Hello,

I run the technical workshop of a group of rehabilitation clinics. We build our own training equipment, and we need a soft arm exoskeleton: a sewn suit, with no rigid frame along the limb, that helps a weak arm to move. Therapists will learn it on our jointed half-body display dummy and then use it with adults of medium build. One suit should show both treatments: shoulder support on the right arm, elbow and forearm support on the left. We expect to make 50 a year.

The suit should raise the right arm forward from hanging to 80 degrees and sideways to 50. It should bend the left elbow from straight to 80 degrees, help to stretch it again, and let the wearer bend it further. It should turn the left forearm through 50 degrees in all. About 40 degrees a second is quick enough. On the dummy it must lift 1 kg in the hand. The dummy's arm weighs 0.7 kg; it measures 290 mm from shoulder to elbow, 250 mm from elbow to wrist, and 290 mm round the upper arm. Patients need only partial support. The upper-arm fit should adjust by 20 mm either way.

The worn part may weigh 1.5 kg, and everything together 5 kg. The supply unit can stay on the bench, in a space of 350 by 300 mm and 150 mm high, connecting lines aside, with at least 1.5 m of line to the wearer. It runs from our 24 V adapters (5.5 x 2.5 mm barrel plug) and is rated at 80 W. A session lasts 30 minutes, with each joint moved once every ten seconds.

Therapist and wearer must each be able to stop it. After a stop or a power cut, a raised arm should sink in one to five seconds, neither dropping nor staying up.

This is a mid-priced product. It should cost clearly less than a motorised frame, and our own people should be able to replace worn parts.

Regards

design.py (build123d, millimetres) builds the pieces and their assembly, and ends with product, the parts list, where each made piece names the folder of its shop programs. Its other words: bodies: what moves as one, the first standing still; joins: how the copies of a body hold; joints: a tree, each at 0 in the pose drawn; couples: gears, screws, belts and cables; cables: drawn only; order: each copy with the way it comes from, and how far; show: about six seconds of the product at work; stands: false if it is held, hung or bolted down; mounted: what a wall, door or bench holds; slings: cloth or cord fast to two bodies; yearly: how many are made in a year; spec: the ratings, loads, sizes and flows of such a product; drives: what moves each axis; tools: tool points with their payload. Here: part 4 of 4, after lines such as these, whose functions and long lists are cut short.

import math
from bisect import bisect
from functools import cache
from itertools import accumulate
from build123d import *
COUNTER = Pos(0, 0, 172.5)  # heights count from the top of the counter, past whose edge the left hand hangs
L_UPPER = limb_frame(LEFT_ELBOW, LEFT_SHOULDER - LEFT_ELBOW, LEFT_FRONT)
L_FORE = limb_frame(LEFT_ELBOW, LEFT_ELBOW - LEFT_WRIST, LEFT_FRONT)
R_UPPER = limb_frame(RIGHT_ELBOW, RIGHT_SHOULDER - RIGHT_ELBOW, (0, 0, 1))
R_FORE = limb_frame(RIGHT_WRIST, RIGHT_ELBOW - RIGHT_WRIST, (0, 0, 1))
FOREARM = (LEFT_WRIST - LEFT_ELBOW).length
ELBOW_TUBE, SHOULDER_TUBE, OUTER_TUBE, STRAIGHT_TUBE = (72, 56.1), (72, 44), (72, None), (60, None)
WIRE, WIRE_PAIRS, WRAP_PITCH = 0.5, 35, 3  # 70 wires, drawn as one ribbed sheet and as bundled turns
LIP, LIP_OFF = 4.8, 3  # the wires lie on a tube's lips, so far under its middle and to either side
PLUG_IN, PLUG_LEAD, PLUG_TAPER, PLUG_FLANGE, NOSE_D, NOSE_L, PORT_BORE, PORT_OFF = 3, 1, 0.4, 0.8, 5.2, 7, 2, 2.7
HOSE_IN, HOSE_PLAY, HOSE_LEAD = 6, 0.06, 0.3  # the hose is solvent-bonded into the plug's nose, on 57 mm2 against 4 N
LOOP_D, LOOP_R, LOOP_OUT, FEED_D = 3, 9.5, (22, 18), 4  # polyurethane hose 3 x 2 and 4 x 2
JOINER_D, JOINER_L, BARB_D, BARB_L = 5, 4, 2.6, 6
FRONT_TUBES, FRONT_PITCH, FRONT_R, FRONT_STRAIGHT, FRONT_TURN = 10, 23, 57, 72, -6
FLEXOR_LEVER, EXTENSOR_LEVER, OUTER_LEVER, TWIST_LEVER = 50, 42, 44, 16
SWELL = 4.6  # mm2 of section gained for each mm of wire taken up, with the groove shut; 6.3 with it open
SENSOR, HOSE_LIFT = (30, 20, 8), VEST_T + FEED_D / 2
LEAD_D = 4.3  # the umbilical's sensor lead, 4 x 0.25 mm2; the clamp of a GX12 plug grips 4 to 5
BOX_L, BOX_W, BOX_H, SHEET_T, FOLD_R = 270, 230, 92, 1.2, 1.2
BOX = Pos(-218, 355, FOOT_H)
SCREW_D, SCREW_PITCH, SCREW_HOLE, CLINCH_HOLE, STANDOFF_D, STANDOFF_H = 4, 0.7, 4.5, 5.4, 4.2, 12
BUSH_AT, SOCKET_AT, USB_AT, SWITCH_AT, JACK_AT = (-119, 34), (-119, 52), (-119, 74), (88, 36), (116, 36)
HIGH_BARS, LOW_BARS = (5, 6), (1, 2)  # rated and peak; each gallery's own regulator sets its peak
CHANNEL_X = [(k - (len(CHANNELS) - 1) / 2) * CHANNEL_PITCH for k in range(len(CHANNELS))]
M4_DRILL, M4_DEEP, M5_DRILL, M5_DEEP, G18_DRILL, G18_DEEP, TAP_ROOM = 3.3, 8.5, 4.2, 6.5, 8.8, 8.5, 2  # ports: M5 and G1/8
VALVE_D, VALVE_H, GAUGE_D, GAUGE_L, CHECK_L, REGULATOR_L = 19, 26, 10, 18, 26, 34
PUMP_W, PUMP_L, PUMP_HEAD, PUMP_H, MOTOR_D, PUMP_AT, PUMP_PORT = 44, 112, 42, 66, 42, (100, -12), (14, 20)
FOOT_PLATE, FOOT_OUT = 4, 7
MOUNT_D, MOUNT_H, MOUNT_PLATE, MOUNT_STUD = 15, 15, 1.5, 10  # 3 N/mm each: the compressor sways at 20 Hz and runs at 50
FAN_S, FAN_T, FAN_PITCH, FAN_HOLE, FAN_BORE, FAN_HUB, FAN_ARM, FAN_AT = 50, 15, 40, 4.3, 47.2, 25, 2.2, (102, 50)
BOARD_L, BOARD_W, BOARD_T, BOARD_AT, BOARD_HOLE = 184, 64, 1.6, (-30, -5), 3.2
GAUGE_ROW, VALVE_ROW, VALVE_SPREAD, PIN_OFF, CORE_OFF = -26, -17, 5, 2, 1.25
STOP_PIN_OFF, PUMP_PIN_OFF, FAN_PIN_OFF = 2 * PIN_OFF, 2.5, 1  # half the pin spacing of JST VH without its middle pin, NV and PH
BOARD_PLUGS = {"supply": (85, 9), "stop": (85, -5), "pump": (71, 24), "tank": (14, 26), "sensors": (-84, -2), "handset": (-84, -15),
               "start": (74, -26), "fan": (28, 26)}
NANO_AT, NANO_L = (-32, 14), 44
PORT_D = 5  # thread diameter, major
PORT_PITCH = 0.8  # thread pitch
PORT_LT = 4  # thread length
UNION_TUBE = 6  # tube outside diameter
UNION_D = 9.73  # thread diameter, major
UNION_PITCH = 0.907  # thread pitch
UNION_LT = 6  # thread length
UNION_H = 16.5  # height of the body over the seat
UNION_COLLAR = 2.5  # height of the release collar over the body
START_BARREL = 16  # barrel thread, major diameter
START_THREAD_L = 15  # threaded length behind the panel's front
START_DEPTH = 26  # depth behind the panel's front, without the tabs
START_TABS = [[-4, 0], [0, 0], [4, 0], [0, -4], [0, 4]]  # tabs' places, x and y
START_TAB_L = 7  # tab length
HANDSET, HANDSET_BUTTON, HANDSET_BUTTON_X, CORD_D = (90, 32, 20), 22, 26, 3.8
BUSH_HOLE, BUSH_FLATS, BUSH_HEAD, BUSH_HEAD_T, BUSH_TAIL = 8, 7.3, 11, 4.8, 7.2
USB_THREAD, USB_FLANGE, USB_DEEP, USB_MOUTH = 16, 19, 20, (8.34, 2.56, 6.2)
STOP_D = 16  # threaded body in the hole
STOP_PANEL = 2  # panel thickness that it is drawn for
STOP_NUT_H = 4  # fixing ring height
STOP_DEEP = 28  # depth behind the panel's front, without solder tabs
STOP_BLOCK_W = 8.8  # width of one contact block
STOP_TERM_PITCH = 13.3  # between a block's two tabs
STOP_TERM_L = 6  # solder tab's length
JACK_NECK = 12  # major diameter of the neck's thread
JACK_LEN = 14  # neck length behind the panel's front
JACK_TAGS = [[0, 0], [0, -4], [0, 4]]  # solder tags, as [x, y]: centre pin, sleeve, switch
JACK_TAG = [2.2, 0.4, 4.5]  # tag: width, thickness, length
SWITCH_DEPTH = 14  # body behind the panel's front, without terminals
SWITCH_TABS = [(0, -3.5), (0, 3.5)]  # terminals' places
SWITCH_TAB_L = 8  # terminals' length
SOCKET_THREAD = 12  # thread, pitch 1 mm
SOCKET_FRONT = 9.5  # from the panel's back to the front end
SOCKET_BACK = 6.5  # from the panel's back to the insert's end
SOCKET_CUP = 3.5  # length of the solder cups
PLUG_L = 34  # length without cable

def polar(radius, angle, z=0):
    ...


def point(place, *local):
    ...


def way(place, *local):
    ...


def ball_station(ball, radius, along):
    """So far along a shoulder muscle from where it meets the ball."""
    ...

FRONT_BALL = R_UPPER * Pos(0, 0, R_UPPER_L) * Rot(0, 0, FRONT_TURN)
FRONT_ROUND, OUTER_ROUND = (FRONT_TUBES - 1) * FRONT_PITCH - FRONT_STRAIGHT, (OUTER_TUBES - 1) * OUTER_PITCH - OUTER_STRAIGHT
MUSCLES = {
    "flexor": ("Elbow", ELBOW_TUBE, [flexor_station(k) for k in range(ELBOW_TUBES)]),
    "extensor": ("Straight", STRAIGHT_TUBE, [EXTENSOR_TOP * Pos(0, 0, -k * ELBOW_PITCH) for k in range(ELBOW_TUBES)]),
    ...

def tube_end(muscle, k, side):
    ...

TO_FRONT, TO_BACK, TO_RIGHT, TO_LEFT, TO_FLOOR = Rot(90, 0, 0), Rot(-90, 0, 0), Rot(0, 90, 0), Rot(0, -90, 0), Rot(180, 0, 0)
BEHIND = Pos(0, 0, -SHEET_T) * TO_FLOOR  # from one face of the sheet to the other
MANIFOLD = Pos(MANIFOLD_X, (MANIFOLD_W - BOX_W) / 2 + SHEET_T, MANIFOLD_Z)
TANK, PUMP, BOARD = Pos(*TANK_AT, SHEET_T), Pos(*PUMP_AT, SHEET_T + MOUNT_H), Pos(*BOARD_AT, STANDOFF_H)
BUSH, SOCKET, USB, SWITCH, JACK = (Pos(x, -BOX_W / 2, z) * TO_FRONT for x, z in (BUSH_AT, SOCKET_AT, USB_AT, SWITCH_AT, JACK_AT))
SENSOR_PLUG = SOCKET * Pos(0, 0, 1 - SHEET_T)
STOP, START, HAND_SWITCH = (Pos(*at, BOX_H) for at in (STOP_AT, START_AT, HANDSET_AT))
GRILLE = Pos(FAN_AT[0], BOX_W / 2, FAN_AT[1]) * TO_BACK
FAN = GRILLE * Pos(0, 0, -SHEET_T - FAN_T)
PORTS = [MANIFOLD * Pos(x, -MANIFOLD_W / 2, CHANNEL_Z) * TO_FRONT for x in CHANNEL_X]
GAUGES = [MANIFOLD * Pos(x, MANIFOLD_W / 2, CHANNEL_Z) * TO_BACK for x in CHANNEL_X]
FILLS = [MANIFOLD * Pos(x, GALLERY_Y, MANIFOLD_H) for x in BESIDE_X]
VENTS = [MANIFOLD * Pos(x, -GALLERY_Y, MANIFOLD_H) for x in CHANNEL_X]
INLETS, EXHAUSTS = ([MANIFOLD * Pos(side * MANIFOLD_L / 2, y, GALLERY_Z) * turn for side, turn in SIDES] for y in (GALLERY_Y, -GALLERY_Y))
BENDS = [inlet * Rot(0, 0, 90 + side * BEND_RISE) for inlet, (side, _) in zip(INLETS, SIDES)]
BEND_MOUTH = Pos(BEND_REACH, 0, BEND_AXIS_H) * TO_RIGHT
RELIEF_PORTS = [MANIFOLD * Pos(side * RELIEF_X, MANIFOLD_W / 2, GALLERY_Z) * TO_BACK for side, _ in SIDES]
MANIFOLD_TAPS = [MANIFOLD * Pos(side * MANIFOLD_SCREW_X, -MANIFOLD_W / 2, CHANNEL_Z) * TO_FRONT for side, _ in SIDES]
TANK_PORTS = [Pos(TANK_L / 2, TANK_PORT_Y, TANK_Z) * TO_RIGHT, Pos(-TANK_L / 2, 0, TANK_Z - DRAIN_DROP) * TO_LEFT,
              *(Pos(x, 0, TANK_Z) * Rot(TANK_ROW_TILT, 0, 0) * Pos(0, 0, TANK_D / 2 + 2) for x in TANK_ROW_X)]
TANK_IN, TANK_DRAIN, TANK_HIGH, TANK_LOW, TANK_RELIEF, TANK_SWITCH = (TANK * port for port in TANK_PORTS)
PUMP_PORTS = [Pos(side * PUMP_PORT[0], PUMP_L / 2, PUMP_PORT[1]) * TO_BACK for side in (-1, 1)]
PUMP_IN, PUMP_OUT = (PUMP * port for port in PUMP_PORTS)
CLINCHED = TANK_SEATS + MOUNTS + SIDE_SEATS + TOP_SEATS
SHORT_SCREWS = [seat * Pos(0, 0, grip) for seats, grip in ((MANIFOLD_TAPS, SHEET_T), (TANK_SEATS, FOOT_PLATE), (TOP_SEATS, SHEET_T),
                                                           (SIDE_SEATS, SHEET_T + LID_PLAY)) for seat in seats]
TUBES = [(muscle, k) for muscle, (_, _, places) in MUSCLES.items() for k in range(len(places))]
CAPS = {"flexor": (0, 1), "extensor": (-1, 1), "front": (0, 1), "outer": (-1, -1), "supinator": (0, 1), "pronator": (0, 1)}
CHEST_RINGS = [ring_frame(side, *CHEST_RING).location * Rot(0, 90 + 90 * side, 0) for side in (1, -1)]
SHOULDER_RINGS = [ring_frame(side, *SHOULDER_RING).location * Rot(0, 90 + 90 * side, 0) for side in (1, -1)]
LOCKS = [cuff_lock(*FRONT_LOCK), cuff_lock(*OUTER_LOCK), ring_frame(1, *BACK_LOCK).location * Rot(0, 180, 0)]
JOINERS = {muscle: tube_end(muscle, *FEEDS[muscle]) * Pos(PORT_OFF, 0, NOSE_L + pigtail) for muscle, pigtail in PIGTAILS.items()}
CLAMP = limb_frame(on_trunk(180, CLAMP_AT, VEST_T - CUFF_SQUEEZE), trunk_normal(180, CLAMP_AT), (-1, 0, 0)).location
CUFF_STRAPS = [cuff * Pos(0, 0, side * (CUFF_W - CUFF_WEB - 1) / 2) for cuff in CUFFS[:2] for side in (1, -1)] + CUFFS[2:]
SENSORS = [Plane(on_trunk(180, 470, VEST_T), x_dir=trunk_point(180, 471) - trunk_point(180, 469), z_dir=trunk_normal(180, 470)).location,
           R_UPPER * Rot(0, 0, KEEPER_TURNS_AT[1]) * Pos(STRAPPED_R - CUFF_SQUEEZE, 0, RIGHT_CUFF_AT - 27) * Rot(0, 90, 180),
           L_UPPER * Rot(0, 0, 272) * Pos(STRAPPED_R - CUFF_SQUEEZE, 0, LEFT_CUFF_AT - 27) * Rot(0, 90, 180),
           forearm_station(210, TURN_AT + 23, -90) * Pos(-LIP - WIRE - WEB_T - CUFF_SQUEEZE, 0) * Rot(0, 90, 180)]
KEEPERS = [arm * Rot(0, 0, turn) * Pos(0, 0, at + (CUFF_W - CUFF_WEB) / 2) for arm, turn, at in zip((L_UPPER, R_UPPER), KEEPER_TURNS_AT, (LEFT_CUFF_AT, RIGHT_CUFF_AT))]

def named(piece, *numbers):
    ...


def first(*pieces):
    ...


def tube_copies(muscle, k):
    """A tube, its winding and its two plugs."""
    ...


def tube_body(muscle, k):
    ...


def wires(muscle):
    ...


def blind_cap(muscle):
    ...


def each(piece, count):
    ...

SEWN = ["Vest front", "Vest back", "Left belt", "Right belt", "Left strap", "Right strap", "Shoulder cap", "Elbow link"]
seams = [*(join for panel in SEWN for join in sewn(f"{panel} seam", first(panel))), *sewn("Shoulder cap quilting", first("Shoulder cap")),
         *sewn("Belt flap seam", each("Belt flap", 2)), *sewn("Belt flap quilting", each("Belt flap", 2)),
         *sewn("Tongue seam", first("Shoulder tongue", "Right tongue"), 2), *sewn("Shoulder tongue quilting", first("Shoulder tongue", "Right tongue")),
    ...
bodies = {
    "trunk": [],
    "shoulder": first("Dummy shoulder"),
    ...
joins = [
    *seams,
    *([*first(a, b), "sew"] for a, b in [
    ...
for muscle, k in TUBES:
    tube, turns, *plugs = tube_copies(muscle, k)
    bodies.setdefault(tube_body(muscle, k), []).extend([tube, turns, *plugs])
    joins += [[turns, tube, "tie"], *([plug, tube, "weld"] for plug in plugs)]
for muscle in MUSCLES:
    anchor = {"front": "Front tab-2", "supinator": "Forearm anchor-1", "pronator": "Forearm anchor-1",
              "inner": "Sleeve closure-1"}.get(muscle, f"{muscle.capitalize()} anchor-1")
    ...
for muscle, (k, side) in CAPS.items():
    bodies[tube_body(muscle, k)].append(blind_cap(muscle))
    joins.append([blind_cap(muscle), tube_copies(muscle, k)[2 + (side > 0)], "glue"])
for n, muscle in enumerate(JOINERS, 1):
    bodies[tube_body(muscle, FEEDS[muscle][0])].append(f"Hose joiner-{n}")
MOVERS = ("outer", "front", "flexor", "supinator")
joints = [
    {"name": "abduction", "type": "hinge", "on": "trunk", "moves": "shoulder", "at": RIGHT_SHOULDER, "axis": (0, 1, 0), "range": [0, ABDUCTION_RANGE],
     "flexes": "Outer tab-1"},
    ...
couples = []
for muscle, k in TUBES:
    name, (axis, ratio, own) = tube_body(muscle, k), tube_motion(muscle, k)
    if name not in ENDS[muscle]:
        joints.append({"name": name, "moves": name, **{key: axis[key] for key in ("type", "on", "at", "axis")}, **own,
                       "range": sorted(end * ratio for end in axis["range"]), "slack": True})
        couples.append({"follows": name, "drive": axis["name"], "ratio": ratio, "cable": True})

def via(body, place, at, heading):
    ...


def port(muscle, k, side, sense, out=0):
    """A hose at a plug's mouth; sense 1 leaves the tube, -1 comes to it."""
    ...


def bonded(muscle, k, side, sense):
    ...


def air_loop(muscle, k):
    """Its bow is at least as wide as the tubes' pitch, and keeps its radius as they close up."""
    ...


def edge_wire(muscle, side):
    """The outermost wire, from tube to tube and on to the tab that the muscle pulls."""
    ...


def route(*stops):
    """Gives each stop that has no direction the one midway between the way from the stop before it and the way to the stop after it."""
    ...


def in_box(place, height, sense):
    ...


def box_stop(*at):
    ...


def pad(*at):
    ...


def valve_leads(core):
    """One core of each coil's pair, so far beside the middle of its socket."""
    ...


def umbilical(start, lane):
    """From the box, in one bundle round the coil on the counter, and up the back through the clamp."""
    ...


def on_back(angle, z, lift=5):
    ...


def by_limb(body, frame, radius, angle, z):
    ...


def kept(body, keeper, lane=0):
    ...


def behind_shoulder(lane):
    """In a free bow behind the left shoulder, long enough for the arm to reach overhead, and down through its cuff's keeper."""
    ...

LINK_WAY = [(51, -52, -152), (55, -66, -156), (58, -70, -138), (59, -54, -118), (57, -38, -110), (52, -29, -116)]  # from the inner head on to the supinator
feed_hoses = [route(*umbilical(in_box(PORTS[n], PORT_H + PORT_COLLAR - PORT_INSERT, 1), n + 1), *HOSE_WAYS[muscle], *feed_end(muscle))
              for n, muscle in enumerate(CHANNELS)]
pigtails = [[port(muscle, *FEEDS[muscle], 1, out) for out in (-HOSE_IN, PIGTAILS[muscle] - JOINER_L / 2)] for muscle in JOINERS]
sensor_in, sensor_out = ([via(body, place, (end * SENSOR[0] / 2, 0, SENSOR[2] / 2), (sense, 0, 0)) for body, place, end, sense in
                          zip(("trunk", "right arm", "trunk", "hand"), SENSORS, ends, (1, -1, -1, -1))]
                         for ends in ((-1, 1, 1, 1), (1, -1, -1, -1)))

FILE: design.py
sensor_leads = [
    route(*umbilical(in_box(SENSOR_PLUG, PLUG_L, 1), 0), on_back(184, 410, (LEAD_D - FEED_D) / 2), sensor_in[0]),
    route(via("trunk", SENSORS[0], (0, -SENSOR[1] / 2, SENSOR[2] / 2), (0, -1, 0)), on_back(205, 462, 14), ("trunk", Vector(-125, 185, 400)),
          ("trunk", Vector(-185, 185, 375)), by_limb("right arm", R_UPPER, 95, 205, 275), *kept("right arm", KEEPERS[1]), sensor_in[1]),
    route(via("trunk", SENSORS[0], (0, SENSOR[1] / 2, SENSOR[2] / 2), (0, 1, 0)), on_back(166, 450, 0), on_back(152, 424, 2), on_back(148, 450, 9),
          *behind_shoulder(2)[1:], sensor_in[2]),
    route(sensor_out[2], by_limb("trunk", L_UPPER, 50, 270, 10), by_limb("forearm", L_FORE, 48, 258, -70),
          by_limb("forearm", L_FORE, 52, 266, -128), by_limb("hand", L_FORE, 46, 228, -152), sensor_in[3]),
]
gauge_leads = [[in_box(place, GAUGE_L, 1), pad(x, GAUGE_ROW)] for x, place in zip(CHANNEL_X, GAUGES)]
jack_tags = [in_box(JACK * Pos(*at), -JACK_LEN - JACK_TAG[2], -1) for at in JACK_TAGS]
switch_tabs = [in_box(SWITCH * Pos(*at), -SWITCH_DEPTH - SWITCH_TAB_L, sense) for at, sense in zip(SWITCH_TABS, (1, -1))]
(supply_x, supply_y), (stop_x, stop_y), (pump_x, pump_y) = (BOARD_PLUGS[name] for name in ("supply", "stop", "pump"))
power_leads = [
    route(jack_tags[0], box_stop((JACK_AT[0] + SWITCH_AT[0]) / 2, -82, JACK_AT[1] - 2), switch_tabs[0]),
    route(switch_tabs[1], box_stop(73, -74, 46), box_stop(66, -20, 48), pad(supply_x, supply_y - PIN_OFF)),
    route(jack_tags[1], box_stop(100, -76, 31), box_stop(72, -66, 36), box_stop(67, -14, 40), pad(supply_x, supply_y + PIN_OFF)),
    *(route(in_box(STOP * Pos(-STOP_BLOCK_W / 2, side * STOP_TERM_PITCH / 2), -STOP_DEEP - STOP_TERM_L, -1), box_stop(86, -82 + 4 * side, 47),
            box_stop(62 + 2 * side, -36, 43), pad(stop_x, stop_y + side * STOP_PIN_OFF)) for side in (-1, 1)),
    *(route(in_box(PUMP * Pos(-MOTOR_D / 2, 4 * side, FOOT_PLATE + MOTOR_D / 2 - 2) * TO_LEFT, 0, 1),
            box_stop(50 + 3 * side, 2 + 2 * side, 42), pad(pump_x + side * PUMP_PIN_OFF, pump_y)) for side in (-1, 1)),
]
(start_x, start_y), (fan_x, fan_y) = BOARD_PLUGS["start"], BOARD_PLUGS["fan"]
start_leads = [route(in_box(START * Pos(*at), -START_DEPTH - START_TAB_L, -1), box_stop(52 + 2.5 * n, -60, 48), pad(start_x + (2 * n - 3) * CORE_OFF, start_y))
               for n, at in enumerate(START_TABS[1:])]
fan_leads = [route(in_box(FAN * Pos(-FAN_S / 2, core - 12, 2) * TO_LEFT, 0, 1), box_stop(68, 76, 72 - core), box_stop(60, 32, 76 - core),
                   box_stop(22, 24, 44 - core), pad(fan_x + core, fan_y)) for core in (-FAN_PIN_OFF, FAN_PIN_OFF)]
signal_leads = [route(in_box(TANK_SWITCH, 24, 1), box_stop(-10, -4, 56), pad(*BOARD_PLUGS["tank"])),
                route(in_box(SOCKET, -SHEET_T - SOCKET_BACK - SOCKET_CUP, -1), box_stop(-123, -34, 48), pad(*BOARD_PLUGS["sensors"])),
                route(in_box(USB, -USB_DEEP, -1), box_stop(-126, -14, 52), in_box(BOARD * Pos(*NANO_AT, 8) * TO_LEFT, NANO_L / 2, -1))]
# The hand switch has 1.5 m of cord, which lies coiled on the lid
handset_cord = route(in_box(BOARD * Pos(*BOARD_PLUGS["handset"]), BOARD_T, 1), box_stop(-124, -48, 34), in_box(BUSH, -BUSH_TAIL, 1), in_box(BUSH, BUSH_HEAD_T, 1),
                     box_stop(-98, -142, 70), box_stop(-96, -105, BOX_H + 8),
                     *(via("trunk", BOX * Pos(-30, 45), polar(62 - a / 60, 180 - a, BOX_H + CORD_D / 2), polar(1, 90 - a)) for a in range(0, 991, 90)),
                     box_stop(-62, 0, BOX_H + 7), box_stop(-84, -14, BOX_H + 8), in_box(HAND_SWITCH * Pos(0, 0, HANDSET[2] / 2) * TO_LEFT, HANDSET[0] / 2, -1))
box_hoses = [[in_box(PUMP_OUT, UNION_H + UNION_COLLAR, 1), in_box(TANK_IN, CHECK_L, -1)],
             *([in_box(regulator, REGULATOR_L, 1), in_box(bend * BEND_MOUTH, 0, -1)] for regulator, bend in zip((TANK_HIGH, TANK_LOW), BENDS))]

# Rails, none of them shown:
#   24 V, 5 A: adapter, jack, rocker switch, terminal J1, fuse F1 (5 A), in 0.75 mm2 wire. It feeds the fan (80 mA) on J26 and the compressor.
#   24 V switched, 0.8 A: through the stop button's closed contact on J2, and then one pole of relay K1 (8 A); it feeds all valve coils.
#     K1 holds itself through the hand switch's closed contact on J25. Either button drops it, which stops the compressor, shuts the fill valves, opens the vents
#     and holds the controller in reset. Only the start button on J24 brings it back; the controller then starts anew, with all valves at rest.
#   5 V, 0.5 A: converter U1, for the controller A1 and all sensors. D17 keeps a laptop's USB from feeding back through it.
# Compressor (2.5 A): Q1 on J3, switched by the tank's pressure switch on J4, in series with K1's other pole. Fill and vent valves (65 mA each): Q2 to Q13 on J6 to J17.
# Pressure sensors: A1's analogue inputs on J18 to J23. Motion sensors: A1's I2C bus on J5, through the GX12 socket.
# Plugs, all JST, one type for each kind of lead: supply VH 2-way, stop button VH 3-way without its middle pin, compressor NV 2-way (10 A each);
#   valves XH 2-way, pressure sensors XH 3-way, start button XH 4-way, hand switch XA 2-way (3 A); fan PH 2-way, tank switch PH 3-way, motion sensors PH 4-way (2 A).
# Exercises, a wearer's limits and the sensors' zero are set from a laptop, through the USB socket and its lead to A1.
cables = [{"d": d, "finish": finish, "through": [[body, point(COUNTER, *at), heading] for body, at, heading in through]} for d, finish, runs in [
    (LOOP_D, "white plastic", [air_loop(muscle, k - 1) for muscle, k in TUBES if k]),
    (LOOP_D, "white plastic", [route(*bonded("inner", -1, -1, 1), *(by_limb("hand", L_FORE, *stop) for stop in LINK_WAY), *bonded("supinator", -1, 1, -1))]),
    (FEED_D, "white plastic", feed_hoses[:3]),
    (LOOP_D, "white plastic", feed_hoses[3:] + pigtails),  # the low gallery's hoses are thinner, and don't hold in the high one's ports
    (WIRE, "#f08a3c plastic", [edge_wire(muscle, side) for muscle in ("flexor", "extensor", "front", "outer") for side in (-1, 1)]),
    (WIRE, "#e3df58 plastic", [edge_wire(muscle, side) for muscle in ("supinator", "pronator", "inner") for side in (-1, 1)]),
    (UNION_TUBE, "#4a90d8 plastic", box_hoses),  # the compressor's is soft PA12 6 x 4 for 100 C, heat-set to its bend
    (LEAD_D, "black rubber", sensor_leads[:1]),
    (3, "black rubber", sensor_leads[1:] + signal_leads),
    (2, "black rubber", gauge_leads),
    (CORD_D, "black rubber", [handset_cord]),
    (1.2, "red rubber", valve_leads(-CORE_OFF) + start_leads[:3] + fan_leads[:1]),
    (1.2, "black rubber", valve_leads(CORE_OFF) + start_leads[3:] + fan_leads[1:]),
    (2, "red rubber", power_leads),
] for through in runs]


# ---- Order of assembly
def put(names, place=BOX, travel=130, local=(0, 0, 1)):
    return {"put": [names] if isinstance(names, str) else names, "from": way(place, *local), "travel": travel}


def laid_on(how, *names):
    return [{"put": [name], "in_place": how} for name in names]


def screwed_in(piece, places, travel=12):
    return [put(f"{piece}-{n}", place, travel) for n, place in enumerate(places, 1)]


def muscle_steps(muscle):
    """Plugged and wound on the jig, then laid on the limb."""
    places = MUSCLES[muscle][2]
    parts = [tube_copies(muscle, k) for k in range(len(places))]
    middle = ball_station(FRONT_BALL, FRONT_R, FRONT_ROUND / 2) if muscle == "front" else places[len(places) // 2]
    jig = [put([part[0] for part in parts], middle, 20, (1, 0, 0)),
           *(put(part[2 + (side > 0)], tube_end(muscle, k, side), PLUG_IN + 1) for k, part in enumerate(parts) for side in (-1, 1)),
           {"put": [part[1] for part in parts], "in_place": "wound"}, *laid_on("wound", wires(muscle))]
    if muscle in CAPS:
        jig.append(put(blind_cap(muscle), tube_end(muscle, *CAPS[muscle]), HOSE_IN + 1))
    return [{"group": muscle, "steps": jig}, put(f"@{muscle}", middle, 50 if muscle == "inner" else 90, (1, 0, 0))]


order = [
    {"put": first("Dummy stand", "Dummy trunk", "Dummy shoulder", "Dummy right arm", "Dummy forearm", "Dummy left hand")},
    *laid_on("tied", *first("Vest back", "Vest front")),
    *(put(f"Chest ring-{n}", ring, 30, (0, 1, 0)) for n, ring in enumerate(CHEST_RINGS, 1)),
    *laid_on("wound", *named("Upper cuff", 1, 2), *first("Narrow cuff", "Forearm sleeve", "Wrist cuff")),
    *(put(f"Cuff ring-{n}", strap, 8, (1, 0, 0)) for n, strap in enumerate(CUFF_STRAPS, 1)),
    *laid_on("threaded", *each("Cuff strap", 5)),
    *(put(f"{piece}-{n}", place, 12, (0, 1, 0)) for piece, places in (("Shoulder ring", SHOULDER_RINGS), ("Ladder lock", LOCKS)) for n, place in enumerate(places, 1)),
    *laid_on("threaded", *(copy for piece in ("Chest tab", "Shoulder tab", "Belt tongue", "Belt flap") for copy in each(piece, 2)),
             *each("Lock tab", 3), *first("Shoulder tongue", "Right tongue", *SEWN[2:], "Suspension strap", "Front strap", "Outer strap")),
    *laid_on("tied", *first("Sleeve closure", "Wrist closure"), *each("Hose keeper", 2)),
    *laid_on("opened", "Glove-1"),
    *laid_on("tied", *first("Flexor anchor", "Extensor anchor", "Front anchor", "Outer anchor", "Forearm anchor", "Anchor tail", "Flexor strap", "Flexor tab",
                            "Extensor strap", "Extensor tab", "Supinator strap", "Pronator strap", "Inner strap"), *each("Front tab", 2)),
    *laid_on("threaded", *(seam for seam, _, _ in seams)),
    *screwed_in("Motion sensor", SENSORS, 8),
    *(step for muscle in MUSCLES for step in muscle_steps(muscle)), *laid_on("tied", *first("Outer tab", "Outer stay")),
    *screwed_in("Hose joiner", JOINERS.values(), BARB_L),
    put("Clamp base-1", CLAMP, 20), put("Clamp cap-1", CLAMP, 20), put(each("Clamp screw", 2), CLAMP, 20),
    put("Case-1"), *screwed_in("Clinch nut", [seat * BEHIND for seat in CLINCHED], 5), put(named("Standoff", 1, 2, 3, 4, 5), BOX, 14, (0, 0, -1)),
    put(named("Foot", 1, 2, 3, 4), BOX, 10, (0, 0, -1)),
    put(first("Jack body", "Jack metal"), JACK, 30), put("Jack nut-1", JACK, 20, (0, 0, -1)),
    put(first("Switch body", "Switch rocker"), SWITCH, 30), put("Cord bush-1", BUSH, 15),
    put(first("Socket shell", "Socket insert", "Socket pins"), SOCKET, 15, (0, 0, -1)), put("Socket nut-1", SOCKET, 15),
    put("USB socket-1", USB, 30), put("USB nut-1", USB, 25, (0, 0, -1)),
    put(first("Fan frame", "Fan rotor"), FAN, 30, (0, 0, -1)), put(named("Long screw", 1, 2, 3, 4), GRILLE, 30),
    put(named("Lock nut", 1, 2, 3, 4), FAN, 15, (0, 0, -1)),
    {"group": "manifold", "steps": [
        put("Manifold-1"), put("Relief valve-1", RELIEF_PORTS[0], 12), put("Low relief valve-1", RELIEF_PORTS[1], 12),
        *screwed_in("Pressure sensor", GAUGES), *screwed_in("Fill valve", FILLS), *screwed_in("Vent valve", VENTS), *screwed_in("Silencer", EXHAUSTS),
        *(put([f"{kind} body-{n}", f"{kind} collar-{n}"], PORTS[0], 12) for kind in ("Port", "Small port") for n in (1, 2, 3)),
        *(put([f"Bend {part}-{n}" for part in ("stud", "body", "collar")], place, 12) for n, place in enumerate(INLETS, 1))]},
    {"put": ["@manifold"], "path": [(0, 18, 0), (0, 0, 20), (0, 30, 0), (0, 0, 80)]}, put(named("Short screw", 1, 2), PORTS[0], 12),
    put("Control board-1"), put(named("Board screw", 1, 2, 3, 4, 5)),
    {"group": "tank", "steps": [
        put("Tank-1"), put("Check valve-1", TANK_IN, 12), put("Regulator-1", TANK_HIGH, 12), put("Low regulator-1", TANK_LOW, 12),
        put("Tank relief valve-1", TANK_RELIEF, 12), put("Pressure switch-1", TANK_SWITCH, 12)]},
    {"put": ["@tank"], "path": [(0, 0, 8), (0, -10, 10), (0, -20, 20), (0, 0, 70)]}, put(named("Short screw", 3, 4)), put("Drain valve-1", TANK_DRAIN, 30),
    *(put([*named("Mount plate", n, n + 4), f"Mount rubber-{n}"], BOX, 15) for n in (1, 2, 3, 4)),
    put("Compressor-1"), put(named("Lock nut", 5, 6, 7, 8)), put("Intake filter-1", PUMP_IN, 12), put(first("Union body", "Union collar"), PUMP_OUT, 12),
    {"group": "lid", "steps": [put("Lid-1"), put(first("Stop body", "Stop head"), STOP, 40),
                               put("Stop nut-1", STOP, 40, (0, 0, -1)), put("Stop contacts-1", STOP, 40, (0, 0, -1)),
                               put(first("Start body", "Start button"), START, 40), put("Start nut-1", START, 40, (0, 0, -1))]},
    put("@lid"), *screwed_in("Short screw", SHORT_SCREWS)[4:], put(first("Hand switch grip", "Hand switch button"), BOX, 30),
    put(first("Plug body", "Plug ring", "Plug insert", "Plug contacts"), SOCKET, 20),
]


# ---- Pieces
def made(material, finish, *names, **more):
    return {name: {"folder": name.lower().replace(" ", "_"), "material": material, "finish": finish, **more} for name in names}


def bought(what, material, finish, grams, *threads, **more):
    return {"bought": what, "material": material, "finish": finish, "grams": grams, **({"threads": list(threads)} if threads else {}), **more}


def thread(male, d, pitch, start, end, place=Location()):
    return {"male": male, "d": d, "pitch": pitch, "from": point(place, 0, 0, start), "to": point(place, 0, 0, end)}


def pull(tube, bar):
    """A muscle's least force in N: pressure times the volume that a tube gains between its plugs for each mm that it takes up."""
    return bar / 10 * (tube[0] - 2 * PLUG_IN) * SWELL


def drive(joint, by, tube, lever, bars=HIGH_BARS):
    rated, peak = (round(pull(tube, bar) * lever / 1000, 1) for bar in bars)
    return {"joint": joint, "by": by, "rated": rated, "peak": peak, "speed": 50}


BLACK, WEBBING, ORANGE, YELLOW = "#17171a fabric", "#242529 fabric", "#f08a3c", "#e3df58"
DUMMY, LINE, YARN = "jointed half-body display dummy on its stand", "braided polyethylene tension wire 0.5 mm", "polyester overlock thread"
PORT_NAME, UNION_NAME = "push-in pneumatic fitting M5, 4 mm tube, straight, 10 bar", "push-in pneumatic fitting G1/8, 6 mm tube, straight, all metal, FKM seals, 10 bar, 150 C"
STOP_NAME, JACK_NAME = "emergency stop button 16 mm, 30 mm head, twist release, 1 NC", "DC barrel socket, panel 5.5 x 2.5, M12, 24 V 5 A"
SWITCH_NAME, SOCKET_NAME = "round rocker switch, hole 20, on-off, 10 A 250 V", "GX aviation connector, 12 mm panel socket, 4 pins, 125 V, 5 A"
PLUG_NAME = "GX aviation plug GX12-4, 4 contacts, 5 mm cable, 125 V, 5 A"
SMALL_PORT_NAME, BEND_NAME = "push-in pneumatic fitting M5, 3 mm tube, straight, 10 bar", "push-in elbow G1/8, 6 mm tube, swivelling, 10 bar"
MOUNT_NAME, FAN_NAME = "silicone gel buffer mount 15 x 15, two studs M4 x 10, 3 N/mm", "axial fan 50 x 50 x 15, 24 V 2 W, 21 m3/h"
START_NAME, USB_NAME = "start button M16, momentary, 1 NO 3 A, with 24 V light ring", "USB-C panel socket M16, with 0.3 m lead and mini-B plug"
HANDSET_NAME = "hand-held patient stop switch, 1 NC, 24 V 1 A, with 1.5 m of two-core cord"
PANEL_NUT = thread(False, START_BARREL, 1, -SHEET_T, -SHEET_T - 3)
M5_STUD, G18_STUD = thread(True, PORT_D, PORT_PITCH, 0, -PORT_LT), thread(True, UNION_D, UNION_PITCH, 0, -UNION_LT)
pieces = {
    **{f"Dummy {name}": bought(DUMMY, "ABS", "white plastic", grams, prop=True)
       for name, grams in (("trunk", 3000), ("shoulder", 100), ("right arm", 700), ("forearm", 200), ("left hand", 200))},
    "Dummy stand": bought(DUMMY, "steel", "chrome", 2900, prop=True),
    **made("fabric", BLACK, *SEWN, "Belt flap", "Upper cuff", "Narrow cuff", "Forearm sleeve", "Wrist cuff"),  # loop-faced neoprene
    **made("fabric", WEBBING, "Suspension strap", "Front strap", "Front tab", "Front anchor", "Outer strap", "Outer stay", "Supinator strap", "Pronator strap",
           "Inner strap", "Chest tab", "Shoulder tab", "Lock tab", "Flexor anchor", "Extensor anchor", "Extensor tab", "Flexor strap", "Anchor tail",
           "Hose keeper", flexible=True),
    **made("PET", WEBBING, "Forearm anchor", flexible=True),  # cloth-faced stiffener sheet, sewn through
    **made("fabric", WEBBING, "Belt tongue", "Shoulder tongue", "Right tongue", "Cuff strap", "Extensor strap", "Sleeve closure", "Wrist closure",
           flexible=True),  # hook tape
    **made("fabric", "#22409e fabric", "Flexor tab", "Outer tab", "Outer anchor", flexible=True),
    **made("PA12", "black plastic", "Clamp base", "Clamp cap"),
    **made("stainless steel 304", "stainless steel", "Chest ring", "Shoulder ring", "Cuff ring"),
    **made("TPU", f"{ORANGE} plastic", "Elbow tube", "Shoulder tube", "Outer tube", "Straight tube", flexible=True),
    **made("TPU", f"{YELLOW} plastic", "Forearm tube", folder="straight_tube", flexible=True),
    **made("TPU", "white plastic", "End plug"),
    **made("aluminium 5052-H32", "anodised aluminium", "Case", "Lid"),
    **made("FR4", "green plastic", "Control board"),
    **made("aluminium 6061-T6", "anodised aluminium", "Manifold", threads=[
        *(thread(False, PORT_D, PORT_PITCH, 0, -M5_DEEP, MANIFOLD.inverse() * place) for place in PORTS + GAUGES + FILLS + VENTS),
        *(thread(False, UNION_D, UNION_PITCH, 0, -G18_DEEP, MANIFOLD.inverse() * place) for place in INLETS + EXHAUSTS + RELIEF_PORTS),
        *(thread(False, SCREW_D, SCREW_PITCH, 0, -M4_DEEP, MANIFOLD.inverse() * place) for place in MANIFOLD_TAPS)]),
    **{f"{kind} winding": bought(LINE, "cord", f"{YELLOW if kind == 'Forearm' else ORANGE} fabric", 0.5) for kind, _, _ in MUSCLES.values()},
    **{wires(muscle)[:-2]: bought(LINE, "cord", f"{YELLOW if kind == 'Forearm' else ORANGE} fabric", 0.3 * len(places), flexible=True)
       for muscle, (kind, _, places) in MUSCLES.items()},
    **{f"{panel} seam": bought(YARN, "cord", "#c9ccd4 fabric", 0.2) for panel in [*SEWN, "Belt flap", "Cuff", "Upper wrist", "Lower wrist"]},
    **{f"{panel} seam": bought(YARN, "cord", "#c9ccd4 fabric", 0.02) for panel in ("End", "Hooked lap", "Sewn lap", "Tongue", "Flexor tab", "Thumb", "Finger")},
    **{name: bought("polyester top-stitching thread", "cord", "#4a4a50 fabric", 0.02 if name == "Stitch row" else 0.06)
       for name in ("Belt flap quilting", "Shoulder cap quilting", "Shoulder tongue quilting", "Stitch row")},
    "Ladder lock": bought("ladder lock for 25 mm webbing, holds 700 N", "acetal (POM)", "black plastic", 3),
    "Hose joiner": bought("barbed joiner for hose of 2 mm bore, 10 bar", "acetal (POM)", "white plastic", 0.2),
    "Clamp screw": {"bought": "TAPPING 2.9x9.5"},
    "Glove": bought("fingerless work glove, size 9", "fabric", BLACK, 25),
    "Blind cap": bought("blanking plug 3 mm", "TPU", "white plastic", 0.1),
    "Motion sensor": bought("cased nine-axis inertial sensor, I2C with settable address, 5 V 20 mA, self-adhesive", "ABS", "black plastic", 8),
    # Through this orifice a muscle fills in one and a half seconds, and a raised arm sinks in two.
    # The shared exhausts are unthrottled, so that no air backs up through the open vents into another muscle
    "Fill valve": bought("stud-mount solenoid valve 2/2, M5, closed at rest, orifice 0.5 mm, 8 bar, 24 V 1.5 W", "brass", "nickel", 36, M5_STUD),
    "Vent valve": bought("stud-mount solenoid valve 2/2, M5, open at rest, orifice 0.5 mm, 8 bar, 24 V 1.5 W", "brass", "nickel", 36, M5_STUD),
    "Pressure sensor": bought("pressure transducer M5, 0 to 10 bar, 5 V 5 mA", "stainless steel", "stainless steel", 9, M5_STUD),
    "Pressure switch": bought("pressure switch G1/8, closes under 6.1 bar, opens at 6.7 bar", "brass", "brass", 28, G18_STUD),
    "Relief valve": bought("relief valve G1/8, 7 bar", "brass", "brass", 18, G18_STUD),
    "Low relief valve": bought("relief valve G1/8, 2.3 bar", "brass", "brass", 18, G18_STUD),
    "Tank relief valve": bought("relief valve G1/8, 8 bar", "brass", "brass", 18, G18_STUD),

    "Drain valve": bought("push-button drain valve G1/8 with dip tube, 10 bar", "brass", "brass", 14, G18_STUD),
    "Silencer": bought("sintered silencer G1/8, free flow", "brass", "brass", 12, G18_STUD),
    "Intake filter": bought("intake filter G1/8", "PP", "black plastic", 5, G18_STUD),
    "Check valve": bought("check valve G1/8 with push-in inlet, 6 mm tube", "brass", "nickel", 20, G18_STUD),
    "Regulator": bought("preset in-line regulator G1/8, 6 bar, 6 mm tube", "aluminium", "aluminium", 24, G18_STUD),
    "Low regulator": bought("preset in-line regulator G1/8, 2 bar, 6 mm tube", "aluminium", "aluminium", 24, G18_STUD),
    "Tank": bought("air reservoir 0.75 l, 10 bar, with feet", "aluminium", "aluminium", 250,
                   *(thread(False, UNION_D, UNION_PITCH, 0, -G18_DEEP, place) for place in TANK_PORTS)),
    "Compressor": bought("oil-free piston compressor 24 V 60 W, 8 bar, 12 l/min, starts under pressure, with thermal cut-out", "aluminium", "aluminium", 720,
                         *(thread(False, UNION_D, UNION_PITCH, 0, -G18_DEEP, place) for place in PUMP_PORTS)),
    "Port body": bought(PORT_NAME, "brass", "nickel", 7.6, M5_STUD),
    "Port collar": bought(PORT_NAME, "pom", "black plastic", 0.14),
    "Small port body": bought(SMALL_PORT_NAME, "brass", "nickel", 7.6, M5_STUD),
    "Small port collar": bought(SMALL_PORT_NAME, "pom", "blue plastic", 0.12),
    "Bend stud": bought(BEND_NAME, "brass", "nickel", 8.9, G18_STUD),
    "Bend body": bought(BEND_NAME, "pbt", "black plastic", 3.9),
    "Bend collar": bought(BEND_NAME, "pom", "black plastic", 0.26),
    "Mount plate": bought(MOUNT_NAME, "zinc steel", "zinc steel", 2.9, thread(True, SCREW_D, SCREW_PITCH, 0, -MOUNT_STUD)),
    "Mount rubber": bought(MOUNT_NAME, "silicone", "grey rubber", 2.4, flexible=True),
    "Fan frame": bought(FAN_NAME, "pbt", "black plastic", 18.6),
    "Fan rotor": bought(FAN_NAME, "pbt", "dark grey plastic", 12.8),
    "Start body": bought(START_NAME, "stainless steel 304", "stainless steel", 13.7, thread(True, START_BARREL, 1, 0, -START_THREAD_L)),
    "Start button": bought(START_NAME, "stainless steel 304", "stainless steel", 2.3),
    "Start nut": bought(START_NAME, "brass", "nickel", 2.4, PANEL_NUT),
    "USB socket": bought(USB_NAME, "pa6", "black plastic", 12, thread(True, USB_THREAD, 1, 0, -USB_DEEP)),
    "USB nut": bought(USB_NAME, "brass", "nickel", 2.4, PANEL_NUT),
    "Hand switch grip": bought(HANDSET_NAME, "ABS", "yellow plastic", 28),
    "Hand switch button": bought(HANDSET_NAME, "ABS", "red plastic", 3),
    "Cord bush": bought("snap-in strain relief for 3.8 mm cord, panel 1.2 mm", "pa6", "black plastic", 0.54),
    "Union body": bought(UNION_NAME, "brass", "nickel", 14.1, G18_STUD),
    "Union collar": bought(UNION_NAME, "brass", "nickel", 1.4),
    "Stop body": bought(STOP_NAME, "pa6", "black plastic", 5, thread(True, STOP_D, 1, -9.5, -0.5)),
    "Stop head": bought(STOP_NAME, "pa6", "red plastic", 6),
    "Stop nut": bought(STOP_NAME, "pa6", "grey plastic", 1.5, thread(False, STOP_D, 1, 0.1 - STOP_PANEL - STOP_NUT_H, -STOP_PANEL)),
    "Stop contacts": bought(STOP_NAME, "pa6", "grey plastic", 5),
    "Jack body": bought(JACK_NAME, "pa6", "black plastic", 2, thread(True, JACK_NECK, 1, -JACK_LEN, 0)),
    "Jack metal": bought(JACK_NAME, "brass", "nickel", 0.4),
    "Jack nut": bought(JACK_NAME, "brass", "nickel", 2, thread(False, JACK_NECK, 1, -6.4, -2.1)),
    "Switch body": bought(SWITCH_NAME, "pa6", "black plastic", 4.1),
    "Switch rocker": bought(SWITCH_NAME, "pc", "black plastic", 1.6),
    "Socket shell": bought(SOCKET_NAME, "zinc", "nickel", 5.2, thread(True, SOCKET_THREAD, 1, 0, SOCKET_FRONT)),
    "Socket insert": bought(SOCKET_NAME, "phenolic", "black plastic", 0.6),
    "Socket pins": bought(SOCKET_NAME, "brass", "brass", 0.4),
    "Socket nut": bought(SOCKET_NAME, "brass", "nickel", 1, thread(False, SOCKET_THREAD, 1, 2, 4)),
    "Plug body": bought(PLUG_NAME, "zinc", "nickel", 7.9),
    "Plug ring": bought(PLUG_NAME, "zinc", "nickel", 3.6, thread(False, SOCKET_THREAD, 1, 3.5, 10.1)),
    "Plug insert": bought(PLUG_NAME, "phenolic", "black plastic", 0.6),
    "Plug contacts": bought(PLUG_NAME, "brass", "brass", 0.5),
    "Long screw": {"bought": "ISO7380 M4x25"},
    "Short screw": {"bought": "ISO7380 M4x8"},
    "Board screw": {"bought": "ISO7380 M3x6"},
    "Lock nut": {"bought": "ISO10511 M4"},
    "Clinch nut": {"bought": "CLINCH M4"},
    "Standoff": {"bought": "STANDOFF M3x12"},
    "Foot": bought("self-adhesive rubber foot, conical, 20 x 10", "rubber", "black rubber", 3.2),
}

product = {
    "name": "Soft pneumatic upper-limb exosuit",
    "yearly": 50,
    "pieces": pieces,
    "bodies": bodies,
    "joins": joins,
    "joints": [{**joint, "at": point(COUNTER, *joint["at"])} for joint in joints],
    "couples": couples,
    "slings": [*([wires(muscle), tube_body(muscle, 0), tube_body(muscle, -1)] for muscle in MUSCLES),
               ["Flexor tab-1", tube_body("flexor", -1), "forearm"], ["Extensor strap-1", tube_body("extensor", -1), "forearm"],
               ["Outer strap-1", tube_body("outer", -1), "right arm"], ["Inner strap-1", tube_body("inner", -1), "hand"],
               ["Front anchor-1", "trunk", tube_body("front", 0)], ["Outer stay-1", "trunk", tube_body("outer", -1)]],
    "cables": cables,
    # Each drive is a whole muscle, named by its first tube and its strap or tab; extensor, pronator and the arm's weight pull back
    "drives": [drive("abduction", [tube_copies("outer", 0)[0], "Outer tab-1"], OUTER_TUBE, OUTER_LEVER),
               drive("flexion", [tube_copies("front", 0)[0], "Front strap-1"], SHOULDER_TUBE, FRONT_R - LIP),
               drive("elbow", [tube_copies("flexor", 0)[0], "Flexor strap-1"], ELBOW_TUBE, FLEXOR_LEVER),
               drive("supination", [tube_copies("supinator", 0)[0], "Supinator strap-1"], STRAIGHT_TUBE, TWIST_LEVER, LOW_BARS)],
    "tools": [{"on": "Dummy right arm-1", "at": point(COUNTER * R_FORE.location, 0, 0, -40), "payload_kg": 1},
              {"on": "Dummy left hand-1", "at": point(COUNTER * L_FORE.location, 0, 0, -FOREARM - 40), "payload_kg": 1}],
    "order": order,
    "show": [{"move": {"elbow": 70, "flexion": 24}, "seconds": 1.6}, {"move": {"supination": 20, "flexion": 0}, "seconds": 1},
             {"move": {"supination": -20, "abduction": 25, "flexion": -10}, "seconds": 1.2},
             {"move": {"supination": 0, "abduction": 0, "flexion": 0}, "seconds": 1}, {"move": {"elbow": 0}, "seconds": 1.5}],
    "stands": False,
    "mounted": ["Dummy stand-1", *named("Foot", 1, 2, 3, 4)],
    "spec": {
        "grams": 3600,
        "volts": 24,
        "watts": 80,
        "loads": [{"in": "Manifold-1", "bar": HIGH_BARS[1]}, {"on": "Stop head-1", "newtons": 200, "way": way(STOP, 0, 0, -1)}],
        "flows": [{"of": "air", "bar": (LOW_BARS if muscle == "supinator" else HIGH_BARS)[1],
                   "in": point(COUNTER, *port(muscle, 1, -1, 1)[1]), "out": point(COUNTER, *port(muscle, 1, 1, 1)[1]), "bore": PORT_BORE}
                  for muscle in MOVERS],
    },
}
